Hello,

We sell hand tools to welders, body shops and joiners. They keep asking for locking C-clamp pliers: one hand holds the work, the other closes the tool over an edge, and it stays shut when they let go. Please design one for us.

It has to clamp anything from two touching sheets up to 90 mm thick, with at least 2 kN at the tips and no lasting bend in the tool. The tips must reach 55 mm in from an edge, pass a return lip 35 mm high on either side, and land on a flat spot 15 mm square. To get over such a lip, the open tool should stand at least 35 mm wider than the work it is set for.

One hand should close, lock and release it. Letting go of a full-force clamp should take no more than 100 N. Users also want to add a little force after locking, with the 8 mm shank of a screwdriver they already carry. Whatever sets the opening should be easy to spot.

With the tips shut it must fit a 320 mm drawer, and it should weigh no more than 850 g. It will live in damp vans, among weld spatter and grinding dust, and will rarely see oil.

We expect to sell 100,000 a year. This is a middle-priced tool: it should feel solid, but it competes on a shelf. We are a hand-tool factory, so special tooling is fine where that volume pays for it. What we can't afford is skilled fitting: nobody on the assembly line should have to file, shim or adjust a joint by feel.

Regards,
Product manager, clamping tools

---

**What 2 kN at the end of a long jaw means**

A 55 mm reach, plus the depth of the arm and its pivot, puts the tips 105.5 mm from the jaw pivot A. I rate the tool at 2.2 kN, a tenth over the request. The moment about A is 2,200 N × 0.1055 m = 232 N·m. Everything behind the jaws has to make that moment from one hand and then hold it without the hand.

**How to close fast and still press hard**

| Layout | At the brief's limits | Result |
|---|---|---|
| Pliers with a ratchet | 2,000 N × 105.5 / 150 mm = 1,400 N at the hand | Beyond any hand |
| C-frame with a screw through one tip | 90 mm at 1.5 mm a turn is 60 turns | Slow, and the screw needs room beside the work |
| Over-centre toggle, with a screw that only sets the gap | Leverage rises steeply as the toggle straightens | Chosen |

The toggle is the moving handle's front part, from B (on the jaw) to C (28.3 mm), and a link from C to E (68 mm). The link's tail rests on a screw in the fixed handle. Locked, the line from B to E passes 30.1 mm from A, so the toggle carries 232 N·m / 30.1 mm = 7.7 kN.

C stops 0.73 mm past that line. The load then turns the handle shut with 7.7 kN × 0.73 mm = 5.6 N·m, against a stop. The stop is the nose of the release lever, lying on the moving handle's floor. Pressing the lever's tail lifts the nose and pushes C back over centre, so one piece both stops and releases.

**Jaws that pass a lip and still land on a small spot**

Each jaw is a C arm. On 90 mm work it leans 25°, and a lip 55 mm in then stands 55 sin 25° + 35 cos 25° = 55 mm above tip level. The fixed arm therefore leaves 58 mm between tip level and its inner face; with 47 mm it would foul the lip on work over about 50 mm thick. The moving arm leaves 39 mm or more. The arms are 8 to 8.45 mm thick and the tips 11.5 mm. Blanked plate would have one thickness: 11.5 mm all over makes the arms some 40% heavier. Forging puts the metal only at the tips.

The fixed arm is weakest below its rear corner: 2,200 N × 77 mm / 470 mm³ ≈ 360 MPa on thin work. On 90 mm work the leaning arm has the load 93 mm off, which makes it 435 MPa. Both are far under the yield of 42CrMo4 at 46 HRC. The arms' own spring keeps up the force after locking. I estimate one screw turn past touch for the full 2.2 kN, to be tested.

The tips are cut square to a 2 mm land between R5 rounds. At the widest gap the jaws stand 59° apart, so each tip leans about 29° and bears on its round.

**Setting the gap from the rear**

An M10 × 1.5 screw pushes the tail. Its lead angle is about 3°, so it stays put. The tail travels 37.4 mm before it meets the screw's collar, which takes the locked gap from 0 to about 100 mm. A flat red eye with a 12 × 9.5 mm hole takes the screwdriver.

The collar could be a separate nut welded in. I close the handle's own end to a 14 mm collar instead and braze its seam, because the fixed jaw has to be brazed anyway. That saves a piece and a welding step.

A round tail of R6.7 on a flat screw tip would see about 2,800 MPa. Flattening its working arc to R15 brings that to about 1,870 MPa.

An extension spring from the jaw's ear to a tab in the fixed handle opens the tool and keeps the tail on the screw. It is 44.8 mm long free and 71 mm with the tips shut. At 1.8 N/mm it then pulls 47 N.

**Pivots in double shear**

Both handles are channels, so every pivot is held on both sides.

- **A, 7 mm:** carries 8.8 kN, the sum of toggle and tip forces. 4.4 kN × 3.5 mm / 33.7 mm³ = 457 MPa at its surface, so it needs a hardened skin.
- **B, 7 mm:** 3.85 kN × 3.25 mm / 33.7 mm³ = 371 MPa at its surface, under the 420 MPa at which I estimate even its soft core to yield. At 6 mm the surface would see 590 MPa and the core about 390, too close to yield. Here the hardened skin is for wear and as a reserve.
- **C, 6 mm:** has a shorter span, because the handle narrows to the 5 mm link there. Being thinner, it is still the most stressed: 3.85 kN × 2.85 mm / 21.2 mm³ = 518 MPa at its surface and about 340 in its core. It can't do without its hardened skin either.

The fixed jaw's tang is 8.45 mm thick. It holds the handle's cheeks 8.5 mm apart, so the 8 mm moving jaw keeps over 0.2 mm a side however hard the rivet is set.

**Pieces and how they are made at 100,000 a year**

| Piece | Material | Process | What it asks of the shape |
|---|---|---|---|
| Fixed and moving jaw | 42CrMo4 | Drop forged, tips milled, drilled, hardened, nickel plated | Flat parting, 6° draft, shallow recesses |
| Fixed handle | 16MnCr5, 2.5 mm | Blanked, pressed, drilled, rear closed in dies; brazed with the jaw, tapped, case hardened, nickel plated | One thickness; soft until formed and brazed |
| Moving handle | C45, 2 mm | Blanked, pressed, drilled, hardened, nickel plated | Open channel |
| Release lever | C45, 1.5 mm | Blanked, pressed, pierced, hardened, nickel plated | Nests with side play |
| Toggle link | C45, 5 mm | Blanked with a half-sheared peg, reamed, hardened, nickel plated | Flat, rounded corners |
| Eye screw | C45 | Cold headed, thread rolled, eye drilled and broached, hardened, zinc plated, head painted | Shank at rolling diameter |
| Pivot rivets (4) | 23MnB4 | Cold headed, plated; the three large shanks hardened | Soft tail for the second head |
| Tang rivet | C10C | Cold headed, set flush | Countersunk both ends |
| Spring | Spring steel | Coiled, blackened, oiled | Stretched in every position |

Steel comes in as bar, wire, strip and plate; no finished piece is bought.

**Building it without a fitter**

1. Put the fixed jaw in its handle, set the tang rivet and braze. Tap, harden and plate this frame.
2. Feed the link's tail into the front of the handle's slot.
3. Place the moving jaw and set rivet A.
4. Rivet the lever into the moving handle, put the handle over jaw and link, and set B and C.
5. Hook in the spring, run in the screw and oil the joints.

Second heads are spun to a depth stop, and the moving pieces' holes are 0.2 mm over the shanks, so the pivots stay free without adjustment.

**Against the brief**

| Target | Verdict |
|---|---|
| 2 kN, no lasting bend | Met by calculation at 2.2 kN for the fixed arm and rivets; the link's seat may burnish the screw's tip. The moving arm is still to be worked out in its deeper shape, and so is the braze that holds the fixed jaw against the tip force. Handles, collar and braze to be tested |
| Work 0 to 90 mm | Met, 0 to about 100 mm |
| 55 mm reach, 35 mm lip | Reach met, 65 mm. Lip met under the fixed arm, with 58 mm. Under the moving arm it is met on thin work, with 39 mm, but missed on work over about 20 mm thick, where the leaning arm fouls a lip 55 mm in. This arm must be deepened to about 58 mm too, at some weight. Drawn straight down, its rear corner would run about 8 mm into the moving handle's back with the tips 115 mm apart, so its shape has to be worked out together with the wider opening |
| 15 mm square spot | Met, tip about 8 × 11.5 mm |
| Opens 35 mm wider than the work | Missed above about 80 mm: the handles meet with the tips 115 mm apart, leaving 25 mm at 90 mm. About 42 mm at the smallest setting. The fixed handle's edges must be cut back where the moving handle meets them, to open 90 + 35 = 125 mm, and the cut handle tested at full force; this also needs a stronger spring |
| One hand | Locking and release are one-handed, though locking at 2 kN takes an estimated 300 N squeeze at mid-grip, to be tested. Missed from full opening: the handles then stand about 115 mm apart at mid-grip, more than most hands span, so the first part must be pushed. Less swing would take a harder squeeze: is that push acceptable to you? |
| Release at 100 N | At 2 kN, estimated at 95 N oiled and 121 N dry, about 5% of it from rivet B's 7 mm instead of 6. Missed dry; to be tested. Dry at 2.2 kN it would be 133 N, so the lever needs 1.5 times the leverage: 133 / 1.5 = 89 N. Its tail then stands about 8 mm further out when locked, so the handles must spread by as much there to leave room for a finger |
| 8 mm screwdriver | Met, 9.5 mm across the hole |
| Easy to spot | Met, red eye |
| 320 mm shut | Met, 111 mm ahead of A and 175 mm behind: 286 mm |
| 850 g | About 780 g as drawn, from the pieces' volumes. A deeper moving arm adds some 4,500 mm³ of steel, or 35 g: about 815 g, to be weighed |
| Damp and spatter | Nickel and zinc plating; to be tested, also with grinding dust in dry joints. Missed by the spring: blackening won't keep rust off once the oil is gone, so it needs a zinc-flake coating |
| Middle price | Not costed; to be worked out before release |
| No skilled fitting | Met for the pivots, by depth stops and set clearances. Not shown for the lock: C's 0.73 mm past centre hangs on the pressed lever and handle, the link and the pins' play, whose tolerances must first be added up |

**Open risks, and trade-offs I accept**

- Nothing limits the force. A bar through the eye can bend the frame or the rivets. The force a hand reaches there with a screwdriver must be measured, and both sized to hold it unbent.

- At the widest opening the spring only just outweighs the jaw. Dry, dusty pivots could keep it from opening the tool, so the stronger spring must be sized for their friction too.
- Nothing stops the screw from being wound right out.
- Up to 5 mm of the spring's coils shows below the fixed handle.

The model that follows doesn't have the deeper moving arm, the wider opening with its stronger, coated spring, or the lever's extra leverage yet. Please hold its release until these are put right, the calculations, tests and costing still open above are done, the frame and the rivets are proved against the screwdriver's force, and you have answered on the push that closing takes.

design.py (build123d, millimetres) builds the pieces and their assembly, and ends with product, the parts list, where each made piece names the folder of its shop programs. Its other words: bodies: what moves as one, the first standing still; joins: how the copies of a body hold; joints: a tree, each at 0 in the pose drawn; after: joints that move first; holds_by: the pair that keeps a setting, or hand, or load; stops: copies that meet at the end of a range; loops: pins that close a linkage; couples: gears, screws, belts and cables; springs: their two ends; order: each copy with the way it comes from, and how far; show: about six seconds of the product at work; stands: false if it is held, hung or bolted down; set: formed after fitting; yearly: how many are made in a year; spec: the ratings, loads, sizes and flows of such a product.

FILE: design.py
"""Locking C-clamp pliers, 280 mm, with plain tips and an eye screw."""
from math import acos, atan2, degrees, hypot, sqrt

from build123d import *


# The tool's frame: origin on the jaw pivot A, x rearward along the fixed handle, y toward its back, z across.
# B joins jaw and moving handle, C moving handle and link, D carries the release lever, E is the link's tail.
# Outlines are corners (x, y, radius).

# Forged jaws, both drawn shut
JAW_T, TIP_T, EAR_T = 8, 11.5, 3  # thickness of the moving arm, the tips and the spring ear
SIDE_PLAY, BRAZE_GAP = 0.25, 0.025  # on each side
FIXED_T = JAW_T + 2 * (SIDE_PLAY - BRAZE_GAP)  # the tang keeps the riveted cheeks off the moving jaw
TIP_X, TIP_LAND, TIP_RAMP, LEG_X = -105.5, 7, 15, -90
TIP_W, TIP_R, TIP_STOCK = 12, 5, 1.2  # each tip is cut square across: a land between two rounds
DRAFT, EDGE_R, RECESS = 6, 1.5, 0.6
FIXED_JAW = [(-101.5, -TIP_STOCK, 3), (-95, 55.5, 8), (-66, 60, 200), (-40.5, 60, 9), (-26, 16, 20),
             (-23, -2, 3), (-12, -1, 3), (-7, 9, 6), (4.5, 8.5, 2.5),  # tang
             (4.5, 16.5, 2.5), (-3, 21, 8), (-29.5, 79.5, 11), (-68, 81, 240), (-111.5, 72.5, 14), (-109.5, -TIP_STOCK, 3)]
MOVING_JAW = [(-109.5, TIP_STOCK, 3), (-104, -58, 13), (-65, -61.5, 280), (-20, -57, 11), (-15.5, -42.5, 6), (-9.5, -39.5, 3),
              (-3, -43, 6), (3, -35.5, 6), (0, -29, 6), (-0.5, -23, 3), (6, -20.5, 3.5),
              (7, 7, 7), (-6, 7, 7), (-9.5, -3, 3), (-19.5, -4, 8),  # pivot boss
              (-29.5, -15, 22), (-32.5, -39.5, 8), (-62.5, -41.5, 280), (-89.5, -40, 8), (-101.5, TIP_STOCK, 3)]
OVAL_AT, OVAL, OVAL_ANGLE = (-21.5, 34.5), (15, 6), 106
TRIANGLE = [(-19.5, -19.5, 1.5), (-23.5, -39.5, 1.2), (-8, -27, 1.5)]
TANG_AT, B_IN_JAW = (-15.5, 7.5), (-5, -34.5)
EAR_AT, EAR_HOLE, EAR_STEP_AT, EAR_STEP_R = (1.5, -17.5), 3, (3.5, -16.5), 6.5

# Pressed channels are lofted through runs of rows: x, y of the back, half width, corner radius, y of turned-in edges.
SHEET, FIXED_SHEET, LINK_T, WAIST_PLAY = 2, 2.5, 5, 0.6
FORK, CHEEK, WAIST = JAW_T / 2 + SIDE_PLAY + SHEET, JAW_T / 2 + SIDE_PLAY + FIXED_SHEET, LINK_T / 2 + WAIST_PLAY + SHEET
BEND_R, FIXED_R = 2.5 * SHEET, 2.5 * FIXED_SHEET  # 1.5 thicknesses inside
JAW_SLOT, LINK_SLOT = FIXED_T + BRAZE_GAP, LINK_T + 2 * SIDE_PLAY  # in the handles' backs, and between the turned-in edges

# Fixed handle. Its end is closed to a collar, brazed along the seam and tapped.
SCREW_Y, NECK_X, NECK_R = 1.5, 121, 7.25
COLLAR_X, COLLAR_D, COLLAR_L, COLLAR_R = 126, 14, 11, 0.8
BACK_Y, WIDE = 10.9, 7.75
TUBE = (BACK_Y, WIDE, FIXED_R, -7)
FIXED_RUNS = [[(x, y, CHEEK, FIXED_R) for x, y in ((-28, 16.5), (-14, 17.5), (-2, 17), (12, 15.5))],
              [(x, y, half, FIXED_R) for x, y, half in ((12, 15.5, CHEEK), (22, 14, 7), (32, 12.7, 7.4), (42, 11.6, WIDE), (55, 11, WIDE), (70, BACK_Y, WIDE))],
              [(x, BACK_Y, WIDE, FIXED_R, edge) for x, edge in ((70, -14.5), (73, -10.5), (76, -8), (81, TUBE[-1]))],
              [(81, *TUBE), (NECK_X, *TUBE)],
              [(NECK_X, *TUBE), (124, 10.3, 7.6, 6.6, -6.5), (COLLAR_X, SCREW_Y + NECK_R, NECK_R, 7, SCREW_Y - NECK_R)]]
FIXED_SIDE = [(-27, 20, 0), (-23, -4, 40), (-15, -20, 13), (21, -11.5, 120), (52, -7.5, 150), (140, -7.5, 0), (140, 20, 0)]
JAW_SLOT_END = 4.6
TAB_AT, TAB_L, TAB_W, TAB_ANGLE = (62, BACK_Y), 8.5, 3, 45  # spring tab lanced from the back

# The moving handle and the release lever share a frame with its origin on B.
C_IN_HANDLE, D_IN_HANDLE = (26, 11.3), (81, 8)
GRIP, FORK_END, HANDLE_END, END_R = 7.5, 14, 135, 8  # the back is slotted as far as the fork goes, for the jaw's heel
MOVING_RUNS = [[(-8, -9.5, FORK, BEND_R), (FORK_END, -3.1, FORK, BEND_R)],
               [(FORK_END, -3.1, FORK, BEND_R), (18, -2.1, WAIST, BEND_R)],
               [(18, -2.1, WAIST, BEND_R), (24, -0.7, WAIST, BEND_R), (32, 1, WAIST, BEND_R)],  # the waist guides the link
               [(32, 1, WAIST, BEND_R), (39, 2, 5.6, BEND_R), (47, 2.6, 7, BEND_R), (54, 2.6, GRIP, BEND_R)],
               [(54, 2.6, GRIP, BEND_R), (69, 0.8, GRIP, BEND_R), (85, -2.5, GRIP, 6)],  # a flat floor under the lever's nose
               [(85, -2.5, GRIP, 6), (102, -5.5, GRIP, 6.5), (118, -7.5, 8, 7.5), (136, -9, 8.5, 8)]]
MOVING_SIDE = [(-9, 4, 6.5), (-4, -8.5, 6.5), (6.5, -4, 0), (9, -12, 0), (136, -12, 0), (136, -7, 0), (131, -5.5, 10), (103, -1.5, 60),
               (81, 12.5, 16), (30, 19, 22)]
LEVER_SHEET, LEVER_HALF, LEVER_R = 1.5, GRIP - SHEET - SIDE_PLAY, 3.75
# The lever lies back up. Its nose is a ramp under the rear flank of the link's hump, and its tip lands on the handle's floor.
LEVER_RUNS = [[(x, y, LEVER_HALF, LEVER_R) for x, y in ((62, 9.4), (65, 11.3), (68, 12.8), (71, 13.6), (74, 13.6))],  # nose
              [(x, y, LEVER_HALF, LEVER_R) for x, y in ((74, 13.6), (81, 12.3), (89, 8.7), (96, 5.9), (104, 3.9))],
              [(104, 3.9, LEVER_HALF, LEVER_R), (114, 1.9, 6.5, 5.5), (125, -0.4, 7.7, 7), (136, -3.7, 8, 7.5)]]
LEVER_SIDE = [(61, 16, 0), (61, 8.7, 0), (68, 8.9, 3), (79, 4.3, 10), (104, -0.2, 50), (130, -5.25, 0), (137, -6, 0), (137, 16, 0)]
NOSE_X, NOSE_HALF, NOSE_TAPER = 63, 2.5, 30

# Toggle link: origin on C, x toward E. Its front corner stops the opening, its hump the closing.
LINK_L, TAIL_R = 68, BACK_Y - FIXED_SHEET - SCREW_Y - 0.2
SEAT_R, SEAT_SINK, SEAT_ANGLE = 15, 0.15, -18  # the flatter arc of the tail that lies on the screw when locked
LINK = [(-9.7, 6.7, 2), (-5.5, -7, 7),
        (24.5, -10.5, 4), (27.5, -18.5, 6), (37, -18.5, 6), (40, -10.5, 5), (LINK_L, 0.3 - TAIL_R, 0), (LINK_L, 1, 0)]
SCALLOP_AT, SCALLOP_R = (33.5, 7), 6.5
PEG_D, PEG_H = 6, 2.5  # half-sheared peg that keeps the tail behind the handle's edges

# Eye screw: origin at its tip. The thread is ISO M10 x 1.5; the eye passes an 8 mm screwdriver.
THREAD, PITCH, SHANK_L, THREAD_L, TIP_CHAMFER = 10, 1.5, 55.5, 53, 1
ROLL_D = THREAD - 0.65 * PITCH  # the blank that the thread is rolled on
EYE_T, EYE_L, EYE_HOLE, EYE_HOLE_R, EYE_HOLE_X = 7, 28, (12, 9.5), 4, 15.5
EYE_SIDE = [(0, ROLL_D / 2, 0), (8.5, 9.5, 14), (19, 10.5, 20), (27, 8, 1.5), (EYE_L, 3, 15), (EYE_L, 0, 0)]

# Rivets: shank, head diameter, head height, grip
JAW_RIVET = (7, 10, 2.2, 2 * CHEEK)
HANDLE_RIVET = (7, 8.5, 1.8, 2 * FORK)
LINK_RIVET = (6, 7.5, 1.8, 2 * WAIST)
LEVER_RIVET = (3, 4.5, 1, 2 * GRIP)
TANG_D, TANG_HEAD = 6, 8
SEAT_PLAY, PIVOT_PLAY = 0.1, 0.2

# Extension spring from the jaw's ear to the handle's tab
WIRE, SPRING_D, COILS = 1.1, 7.8, 27
HOOK_L = 7  # two like hooks, where a long front shank would keep all the coils inside the handle
HOOK_AT = (68.7, 6)

JAW_OPEN, PAST_CENTRE, LEVER_SWING = 23, 2.1, 16.4
AJAR = 35  # with the handles closed this far, the tail follows the screw over its whole travel
LEAN, HEIGHT = -61, 153.5
CLAMP_N = 2200  # rated force at the tips
PRELOAD = PITCH  # one turn past the touch of the tips takes up the pins' play and springs the arms to the rated force


def turned(point, angle):
    return Vector(*point).rotate(Axis.Z, angle)


def heading(v):
    return degrees(atan2(v.Y, v.X))


# As drawn the screw stands at the inner end of its working range: the empty tips lock with the rated force.
BC = hypot(*C_IN_HANDLE)
E = Vector(B_IN_JAW[0] + sqrt((BC + LINK_L) ** 2 - (SCREW_Y - B_IN_JAW[1]) ** 2) - PRELOAD, SCREW_Y)
B = turned(B_IN_JAW, JAW_OPEN)
BE = (E - B).length
C = B + turned((BC, 0), heading(E - B) - degrees(acos((BC**2 + BE**2 - LINK_L**2) / (2 * BC * BE))))
HANDLE_ANGLE = heading(C - B) - heading(Vector(C_IN_HANDLE))
D = B + turned(D_IN_HANDLE, HANDLE_ANGLE)
LOCKED = heading(E - C) - heading(C - B) + PAST_CENTRE
TAIL_TRAVEL = COLLAR_X - sqrt(TAIL_R**2 + (LINK_T**2 - (THREAD - PITCH) ** 2) / 4) - E.X  # to the collar's mouth: it locks on 100 mm
EAR = turned(EAR_AT, JAW_OPEN)
SPRING_L = (Vector(HOOK_AT) - EAR).length
SPRING_FREE = (COILS + 1) * WIRE + 2 * HOOK_L
HANDLE_HOLES = [((0, 0), HANDLE_RIVET[0] + SEAT_PLAY), (C_IN_HANDLE, LINK_RIVET[0] + SEAT_PLAY), (D_IN_HANDLE, LEVER_RIVET[0] + SEAT_PLAY)]
JAW_HOLES = [((0, 0), JAW_RIVET[0] + PIVOT_PLAY), (B_IN_JAW, HANDLE_RIVET[0] + PIVOT_PLAY), (EAR_AT, EAR_HOLE)]
ON_BASE, AHEAD = (Align.CENTER, Align.CENTER, Align.MIN), (Align.MAX, Align.CENTER, Align.CENTER)


def outline(corners):
    with BuildSketch() as sketch:
        with BuildLine():
            FilletPolyline([c[:2] for c in corners], radius=[c[2] for c in corners], close=True)
        make_face()
    face = sketch.face()
    return face if face.normal_at().Z > 0 else -face


def drafted(face, height, angle=DRAFT):
    """A face raised with forging draft; a negative angle widens it, for a recess."""
    with BuildPart() as part:
        extrude(face, height)
        draft(part.faces().filter_by(Plane.XY, reverse=True), Plane.XY, angle)
    return part.part


def half_arm(corners, side, thickness):
    """A C arm from the parting up. It lies to that side in y, and thickens toward its tip."""
    face, top = thickness / 2, TIP_T / 2
    with BuildPart() as part:
        add(drafted(outline(corners), top))
        with BuildSketch(Plane.YZ.offset(LEG_X)):
            Polygon((side * TIP_LAND, top), (side * TIP_RAMP, face), (side * 100, face), (side * 100, top), align=None)
        extrude(amount=-30, mode=Mode.SUBTRACT)
        with Locations((LEG_X + 60, 0, face)):
            Box(120, 200, top, align=ON_BASE, mode=Mode.SUBTRACT)
        flanks = part.faces().filter_by(lambda f: abs(f.normal_at().Z) < 0.5)
        fillet([e for e in flanks.edges() if e.bounding_box().min.Z > 1], EDGE_R)
    return part.part


def fixed_forging():
    with BuildPart() as part:
        add(half_arm(FIXED_JAW, 1, FIXED_T))
        with BuildSketch(mode=Mode.PRIVATE) as oval:
            SlotOverall(*OVAL, rotation=OVAL_ANGLE)
        with Locations((*OVAL_AT, FIXED_T / 2 - RECESS)):
            add(drafted(oval.sketch, 2, -20), mode=Mode.SUBTRACT)
        mirror(about=Plane.XY)
    return part.part


def moving_forging():
    with BuildPart() as part:
        add(half_arm(MOVING_JAW, -1, JAW_T))
        with Locations((0, 0, JAW_T / 2 - RECESS)):
            add(drafted(outline(TRIANGLE), 2, -20), mode=Mode.SUBTRACT)
        with BuildPart(Location((*EAR_STEP_AT, EAR_T / 2)), mode=Mode.SUBTRACT) as step:
            Cone(EAR_STEP_R, EAR_STEP_R + 1, JAW_T / 2, align=ON_BASE)
            fillet(step.edges().filter_by(GeomType.CIRCLE).sort_by(Axis.Z)[0], 2)
        mirror(about=Plane.XY)
    return part.part


def tip_waste(side):
    """What is cut off a forged tip whose arm lies to that side in y."""
    with BuildPart() as part:
        with BuildSketch(Location((TIP_X, 0))):
            Rectangle(2 * TIP_W, 2 * TIP_R)
            with Locations((0, side * TIP_W)):
                RectangleRounded(TIP_W, 2 * TIP_W, TIP_R, mode=Mode.SUBTRACT)
        extrude(amount=TIP_T, both=True)
    return part.part


def make_fixed_jaw():
    with BuildPart() as part:
        add(fixed_forging())
        add(tip_waste(1), mode=Mode.SUBTRACT)
        with Locations(TANG_AT):
            Hole((TANG_D + SEAT_PLAY) / 2)
    return part.part


def make_moving_jaw():
    with BuildPart() as part:
        add(moving_forging())
        add(tip_waste(-1), mode=Mode.SUBTRACT)
        for place, d in JAW_HOLES:
            with Locations(place):
                Hole(d / 2)
    return part.part


def trough(runs, toward, wall=0):
    """The solids within a channel's outer face or, with wall, its inner face. It opens toward +y or -y."""
    lofts = []
    for run in runs:
        sections = []
        for x, back, half, radius, *edge in run:
            far = edge[0] if edge else toward * 30
            with BuildSketch(Plane.YZ.offset(x)) as section:
                with Locations(((back + far) / 2, 0)):
                    RectangleRounded(abs(far - back) - 2 * wall, 2 * (half - wall), radius - wall)
            sections.append(section.sketch.wire())
        lofts.append(Solid.make_loft(sections))
    return lofts


def channel(runs, toward, wall, side):
    """A pressed channel of one thickness, trimmed to its side outline."""
    with BuildPart() as part:
        add([outer - inner for outer, inner in zip(trough(runs, toward), trough(runs, toward, wall))])
        extrude(outline(side), 10, both=True, mode=Mode.INTERSECT)
    return part.part


def spoon(runs, toward, wall, side):
    """A channel that runs out in a round end."""
    with BuildPart() as part:
        add(channel(runs, toward, wall, side))
        with BuildSketch(Plane.XZ):
            with Locations((HANDLE_END, 0)):
                RectangleRounded(200, 2 * END_R + 0.5, END_R, align=AHEAD[:2])
        extrude(amount=30, both=True, mode=Mode.INTERSECT)
    return part.part


def spring_tab():
    with BuildPart(Location(TAB_AT, -TAB_ANGLE)) as part:
        Box(TAB_L, FIXED_SHEET, TAB_W, align=(Align.MIN, Align.MAX, Align.CENTER))
    return part.part


def fixed_channel(runs, side):
    with BuildPart() as part:
        add(channel(runs, -1, FIXED_SHEET, side))
        with Locations((JAW_SLOT_END, 15)):
            Box(40, 16, JAW_SLOT, align=AHEAD, mode=Mode.SUBTRACT)
        with Locations((TAB_AT[0] + TAB_L, TAB_AT[1])):
            Box(TAB_L, 3 * FIXED_SHEET, TAB_W, align=AHEAD, mode=Mode.SUBTRACT)
        add(spring_tab())
        Hole((JAW_RIVET[0] + SEAT_PLAY) / 2)
        with Locations(Location((*TANG_AT, CHEEK)), Location((*TANG_AT, -CHEEK), (180, 0, 0))):
            CounterSinkHole((TANG_D + SEAT_PLAY) / 2, TANG_HEAD / 2, CHEEK, 90)
    return part.part


def make_fixed_handle():
    with BuildPart() as part:
        add(fixed_channel(FIXED_RUNS, FIXED_SIDE))
        with Locations((COLLAR_X, -6)):
            Box(60, 10, LINK_SLOT, align=AHEAD, mode=Mode.SUBTRACT)
        with BuildSketch(Plane.YZ.offset(COLLAR_X)), Locations((SCREW_Y, 0)):
            Circle(COLLAR_D / 2)
        extrude(amount=COLLAR_L)
        fillet(part.edges().sort_by(Axis.X)[-1], COLLAR_R)
        with Locations(Location((COLLAR_X + COLLAR_L, SCREW_Y), (0, 90, 0))):
            Hole(THREAD / 2, COLLAR_X + COLLAR_L - NECK_X)
    return part.part


def make_moving_handle():
    with BuildPart() as part:
        add(spoon(MOVING_RUNS, 1, SHEET, MOVING_SIDE))
        with Locations((FORK_END, 0)):
            Box(30, 30, JAW_SLOT, align=AHEAD, mode=Mode.SUBTRACT)
        for place, d in HANDLE_HOLES:
            with Locations(place):
                Hole(d / 2)
    return part.part


def make_release_lever():
    with BuildPart() as part:
        add(spoon(LEVER_RUNS, -1, LEVER_SHEET, LEVER_SIDE))
        flank = Vector(NOSE_X, NOSE_HALF) + turned((100, 0), NOSE_TAPER)
        with BuildSketch(Plane.XZ):
            Polygon((NOSE_X, NOSE_HALF), (NOSE_X, -NOSE_HALF), (flank.X, -flank.Y), (flank.X, flank.Y), align=None)
        extrude(amount=30, both=True, mode=Mode.INTERSECT)
        with Locations(D_IN_HANDLE):
            Hole((LEVER_RIVET[0] + PIVOT_PLAY) / 2)
    return part.part


def link_blank():
    with BuildSketch() as sketch:
        with Locations((LINK_L, 0)):
            Circle(TAIL_R)
            with Locations(turned((TAIL_R - SEAT_SINK - SEAT_R, 0), SEAT_ANGLE)):
                Circle(SEAT_R, mode=Mode.INTERSECT)
        add(outline(LINK))
        fillet(sketch.vertices().sort_by(Axis.X)[-4:], 3)
        with Locations(SCALLOP_AT):
            Circle(SCALLOP_R, mode=Mode.SUBTRACT)
        fillet(sketch.vertices().sort_by_distance((*SCALLOP_AT, 0))[:2], 1)
    return sketch.face()


def make_toggle_link():
    with BuildPart() as part:
        extrude(link_blank(), LINK_T / 2, both=True)
        Hole((LINK_RIVET[0] + PIVOT_PLAY) / 2)
        with Locations((LINK_L, 0, LINK_T / 2)):
            Cylinder(PEG_D / 2, PEG_H, align=ON_BASE)
        with Locations((LINK_L, 0, -LINK_T / 2)):
            Cylinder(PEG_D / 2, PEG_H, align=ON_BASE, mode=Mode.SUBTRACT)
    return part.part


def eye_profile():
    """Half the outline of the screw's head, from the end of the shank."""
    return Pos(SHANK_L, 0) * outline([(0, 0, 0), *EYE_SIDE])


def make_eye_screw():
    with BuildPart() as part:
        revolve(eye_profile(), Axis.X)
        Box(200, 30, EYE_T, mode=Mode.INTERSECT)  # the flats start at a small shoulder instead of a ramp
        with BuildSketch(Location((SHANK_L + EYE_HOLE_X, 0))):
            RectangleRounded(*EYE_HOLE, EYE_HOLE_R)
        extrude(amount=EYE_T, both=True, mode=Mode.SUBTRACT)
        with BuildSketch():
            Polygon((0, 0), (SHANK_L, 0), (SHANK_L, ROLL_D / 2), (THREAD_L, ROLL_D / 2), (THREAD_L, THREAD / 2),
                    (TIP_CHAMFER, THREAD / 2), (0, THREAD / 2 - TIP_CHAMFER), align=None)
        revolve(axis=Axis.X)
    return part.part


def make_rivet(d, head, high, grip):
    with BuildPart() as part:
        with BuildSketch(Plane.XZ):
            with BuildLine():
                Polyline((0, grip / 2 + high), (0, 0), (d / 2, 0), (d / 2, grip / 2), (head / 2, grip / 2))
                TangentArc((0, grip / 2 + high), (head / 2, grip / 2), tangent=(1, 0))
            make_face()
        revolve(axis=Axis.Z)
        mirror(about=Plane.XY)
    return part.part


def make_tang_rivet():
    with BuildPart() as part:
        with BuildSketch(Plane.XZ):
            Polygon((0, 0), (TANG_D / 2, 0), (TANG_D / 2, CHEEK - (TANG_HEAD - TANG_D) / 2), (TANG_HEAD / 2, CHEEK), (0, CHEEK), align=None)
        revolve(axis=Axis.Z)
        mirror(about=Plane.XY)
    return part.part


def make_spring():
    mean = (SPRING_D - WIRE) / 2
    with BuildPart() as part:
        with BuildSketch(Plane.XY.offset(HOOK_L)):
            Circle(SPRING_D / 2)
            Circle(SPRING_D / 2 - WIRE, mode=Mode.SUBTRACT)
        extrude(amount=SPRING_L - 2 * HOOK_L)
        for end, inward in (0, 1), (SPRING_L, -1):
            root, eye_z = end + inward * (HOOK_L + WIRE), end + inward * SPRING_D / 2
            with BuildLine(Plane.XZ) as hook:
                Line((mean, root), (mean, eye_z))
                JernArc((mean, eye_z), (0, -inward), mean, -inward * 180)
            with BuildSketch(Plane.XY.offset(root)):
                with Locations((mean, 0)):
                    Circle(WIRE / 2 - 0.01)
            sweep(path=hook.wire())
    return part.part


POSE = Pos(0, 0, HEIGHT) * Rot(90, 0, 0) * Rot(0, 0, LEAN)


def at(point):
    return list((POSE * Pos(Vector(point))).position)


def way(*direction):
    return list((Rot(POSE.orientation) * Pos(*direction)).position)

if __name__ == "__main__":
    assembly = Compound(children=[
        POSE * make_fixed_handle(),  # Fixed handle-1
        POSE * make_fixed_jaw(),  # Fixed jaw-1
        POSE * Pos(*TANG_AT) * make_tang_rivet(),  # Tang rivet-1
        POSE * Rot(0, 0, JAW_OPEN) * make_moving_jaw(),  # Moving jaw-1
        POSE * Location(B, HANDLE_ANGLE) * make_moving_handle(),  # Moving handle-1
        POSE * Location(B, HANDLE_ANGLE) * make_release_lever(),  # Release lever-1
        POSE * Location(C, heading(E - C)) * make_toggle_link(),  # Toggle link-1
        POSE * Pos(E.X + TAIL_R, SCREW_Y) * make_eye_screw(),  # Eye screw-1
        POSE * Plane(EAR, (0, 0, 1), Vector(HOOK_AT) - EAR).location * make_spring(),  # Spring-1
        POSE * make_rivet(*JAW_RIVET),  # Jaw rivet-1
        POSE * Pos(B) * make_rivet(*HANDLE_RIVET),  # Handle rivet-1
        POSE * Pos(C) * make_rivet(*LINK_RIVET),  # Link rivet-1
        POSE * Pos(D) * make_rivet(*LEVER_RIVET),  # Lever rivet-1
    ])

ACROSS, REARWARD, BELOW = way(0, 0, 1), way(1, 0, 0), way(0, -1, 0)
TOUCH = 360 * PRELOAD / PITCH  # backed out so far, the screw lets the locked tips just meet
product = {
    "name": "Locking C-clamp pliers, 280 mm",
    "yearly": 100000,

    "pieces": {
        **{name: {"folder": name.lower().replace(" ", "_"), "material": material, "finish": "nickel"}
           for material, names in (("alloy steel 42CrMo4", ("Fixed jaw", "Moving jaw")), ("steel C45", ("Moving handle", "Release lever", "Toggle link"))) for name in names},
        "Fixed handle": {"folder": "fixed_handle", "material": "case-hardening steel 16MnCr5", "finish": "nickel",
                         "threads": [{"male": False, "d": THREAD, "pitch": PITCH, "from": [COLLAR_X, SCREW_Y, 0], "to": [COLLAR_X + COLLAR_L, SCREW_Y, 0]}]},
        "Eye screw": {"folder": "eye_screw", "material": "steel C45", "finish": "#d01820 paint",
                      "threads": [{"male": True, "d": THREAD, "pitch": PITCH, "from": [0, 0, 0], "to": [THREAD_L, 0, 0]}]},
        "Spring": {"folder": "spring", "material": "spring steel", "finish": "blackened steel"},
        "Tang rivet": {"folder": "tang_rivet", "material": "cold-heading steel C10C", "finish": "nickel", "set": True},
        **{f"{name} rivet": {"folder": f"{name.lower()}_rivet", "material": "bolt steel 23MnB4", "finish": "nickel", "set": True}
           for name in ("Lever", "Jaw", "Handle", "Link")},
    },
    "bodies": {"frame": ["Fixed handle-1"], "jaw": ["Moving jaw-1"], "handle": ["Moving handle-1", "Handle rivet-1", "Link rivet-1", "Lever rivet-1"],
               "link": ["Toggle link-1"], "lever": ["Release lever-1"], "screw": ["Eye screw-1"]},
    "joins": [["Fixed jaw-1", "Fixed handle-1", "braze"],  # copper, in the furnace, with the collar's seam; the frame is then tapped, hardened and plated as one
              # solid rivets, their second heads spun over
              ["Tang rivet-1", "Fixed handle-1", "stake"], ["Jaw rivet-1", "Fixed handle-1", "stake"],
              *[[f"{name} rivet-1", "Moving handle-1", "stake"] for name in ("Handle", "Link", "Lever")]],
    "joints": [
        {"name": "jaw", "type": "hinge", "on": "frame", "moves": "jaw", "at": at((0, 0)), "axis": ACROSS},
        {"name": "tail", "type": "turn-slide", "on": "frame", "moves": "link", "at": at(E), "axis": REARWARD, "about": ACROSS, "range": {"slide": [0, TAIL_TRAVEL]}},
        # With nothing between the tips the handle falls open; the work's push holds it on its stop past centre.
        # Set for work over 70 mm, the tool stops opening sooner: with the tips 115 mm apart, the moving handle's ears meet the fixed handle's edges.
        {"name": "squeeze", "type": "hinge", "on": "link", "moves": "handle", "at": at(C), "axis": ACROSS, "range": [0, LOCKED],
         "after": {"release": LEVER_SWING, "adjust": TOUCH}, "holds_by": "hand"},
        {"name": "release", "type": "hinge", "on": "handle", "moves": "lever", "at": at(D), "axis": ACROSS, "range": [0, LEVER_SWING], "holds_by": "hand"},
        # The screw also turns with the handles locked or open. Its range ends where the link's tail meets the collar; beyond that it winds out alone.
        {"name": "adjust", "type": "screw", "on": "frame", "moves": "screw", "at": at(E), "axis": REARWARD, "pitch": PITCH,
         "range": [0, 360 * TAIL_TRAVEL / PITCH], "after": {"squeeze": AJAR}},
    ],
    "loops": [{"between": ["handle", "jaw"], "at": at(B), "axis": ACROSS}],
    # No gear: the screw's tip only pushes the link's tail, one pitch a turn, and the spring makes the tail follow it back
    "couples": [{"follows": "tail.slide", "drive": "adjust", "ratio": PITCH / 360, "between": ["Toggle link-1", "Eye screw-1"]}],
    "stops": [{"joint": "squeeze", "at": 0, "between": ["Toggle link-1", "Moving handle-1"]},
              {"joint": "squeeze", "at": LOCKED, "between": ["Toggle link-1", "Release lever-1"]},
              {"joint": "tail.slide", "at": TAIL_TRAVEL, "between": ["Toggle link-1", "Fixed handle-1"]},
              *[{"joint": "release", "at": end, "between": ["Release lever-1", "Moving handle-1"]} for end in (0, LEVER_SWING)]],
    "springs": [{"copy": "Spring-1", "from": ["jaw", at(EAR)], "to": ["frame", at(HOOK_AT)]}],
    "order": [
        {"put": ["Fixed handle-1"]},
        {"put": ["Fixed jaw-1"], "from": way(0, 1, 0), "travel": 30},
        {"put": ["Tang rivet-1"], "from": ACROSS, "travel": 20},
        {"put": ["Toggle link-1"], "path": [way(-6, -0.8, 0), way(-4, -1.6, 0), way(-5, -6, 0), way(0, -25, 0)]},
        {"put": ["Moving jaw-1"], "from": BELOW, "travel": 35},
        {"put": ["Jaw rivet-1"], "from": ACROSS, "travel": 20},
        {"group": "handle", "steps": [
            {"put": ["Moving handle-1"]},
            {"put": ["Release lever-1"], "from": way(*turned((0, 1), HANDLE_ANGLE)), "travel": 25},
            {"put": ["Lever rivet-1"], "from": ACROSS, "travel": 20}]},
        {"put": ["@handle"], "from": BELOW, "travel": 30},
        {"put": ["Handle rivet-1", "Link rivet-1"], "from": ACROSS, "travel": 20},
        {"put": ["Spring-1"], "from": BELOW, "travel": 20},
        {"put": ["Eye screw-1"], "from": REARWARD, "travel": 55},
    ],
    "show": [{"move": {"adjust": TOUCH}, "seconds": 0.5},
             {"move": {"release": LEVER_SWING, "squeeze": LOCKED}, "seconds": 1.3},  # lock with the tips together
             {"move": {"adjust": 5 * TOUCH}, "seconds": 1.5},  # set the gap
             {"move": {"release": 0, "squeeze": LOCKED - 8}, "seconds": 0.7},  # the lever throws the toggle back over centre
             {"move": {"squeeze": 0}, "seconds": 0.8},
             {"move": {"release": LEVER_SWING, "squeeze": LOCKED}, "seconds": 1.3}],
    "stands": False,
    "spec": {"grams": 780, "work": [{"drive": "squeeze", "by": "hand", "out": "jaw", "travel": JAW_OPEN}],
             "loads": [{"on": "Fixed jaw-1", "newtons": CLAMP_N, "way": way(0, 1, 0), "at": at((TIP_X, 0))},
                       {"on": "Moving jaw-1", "newtons": CLAMP_N, "way": way(*turned((0, -1), JAW_OPEN)), "at": at(turned((TIP_X, 0), JAW_OPEN))}]},
}
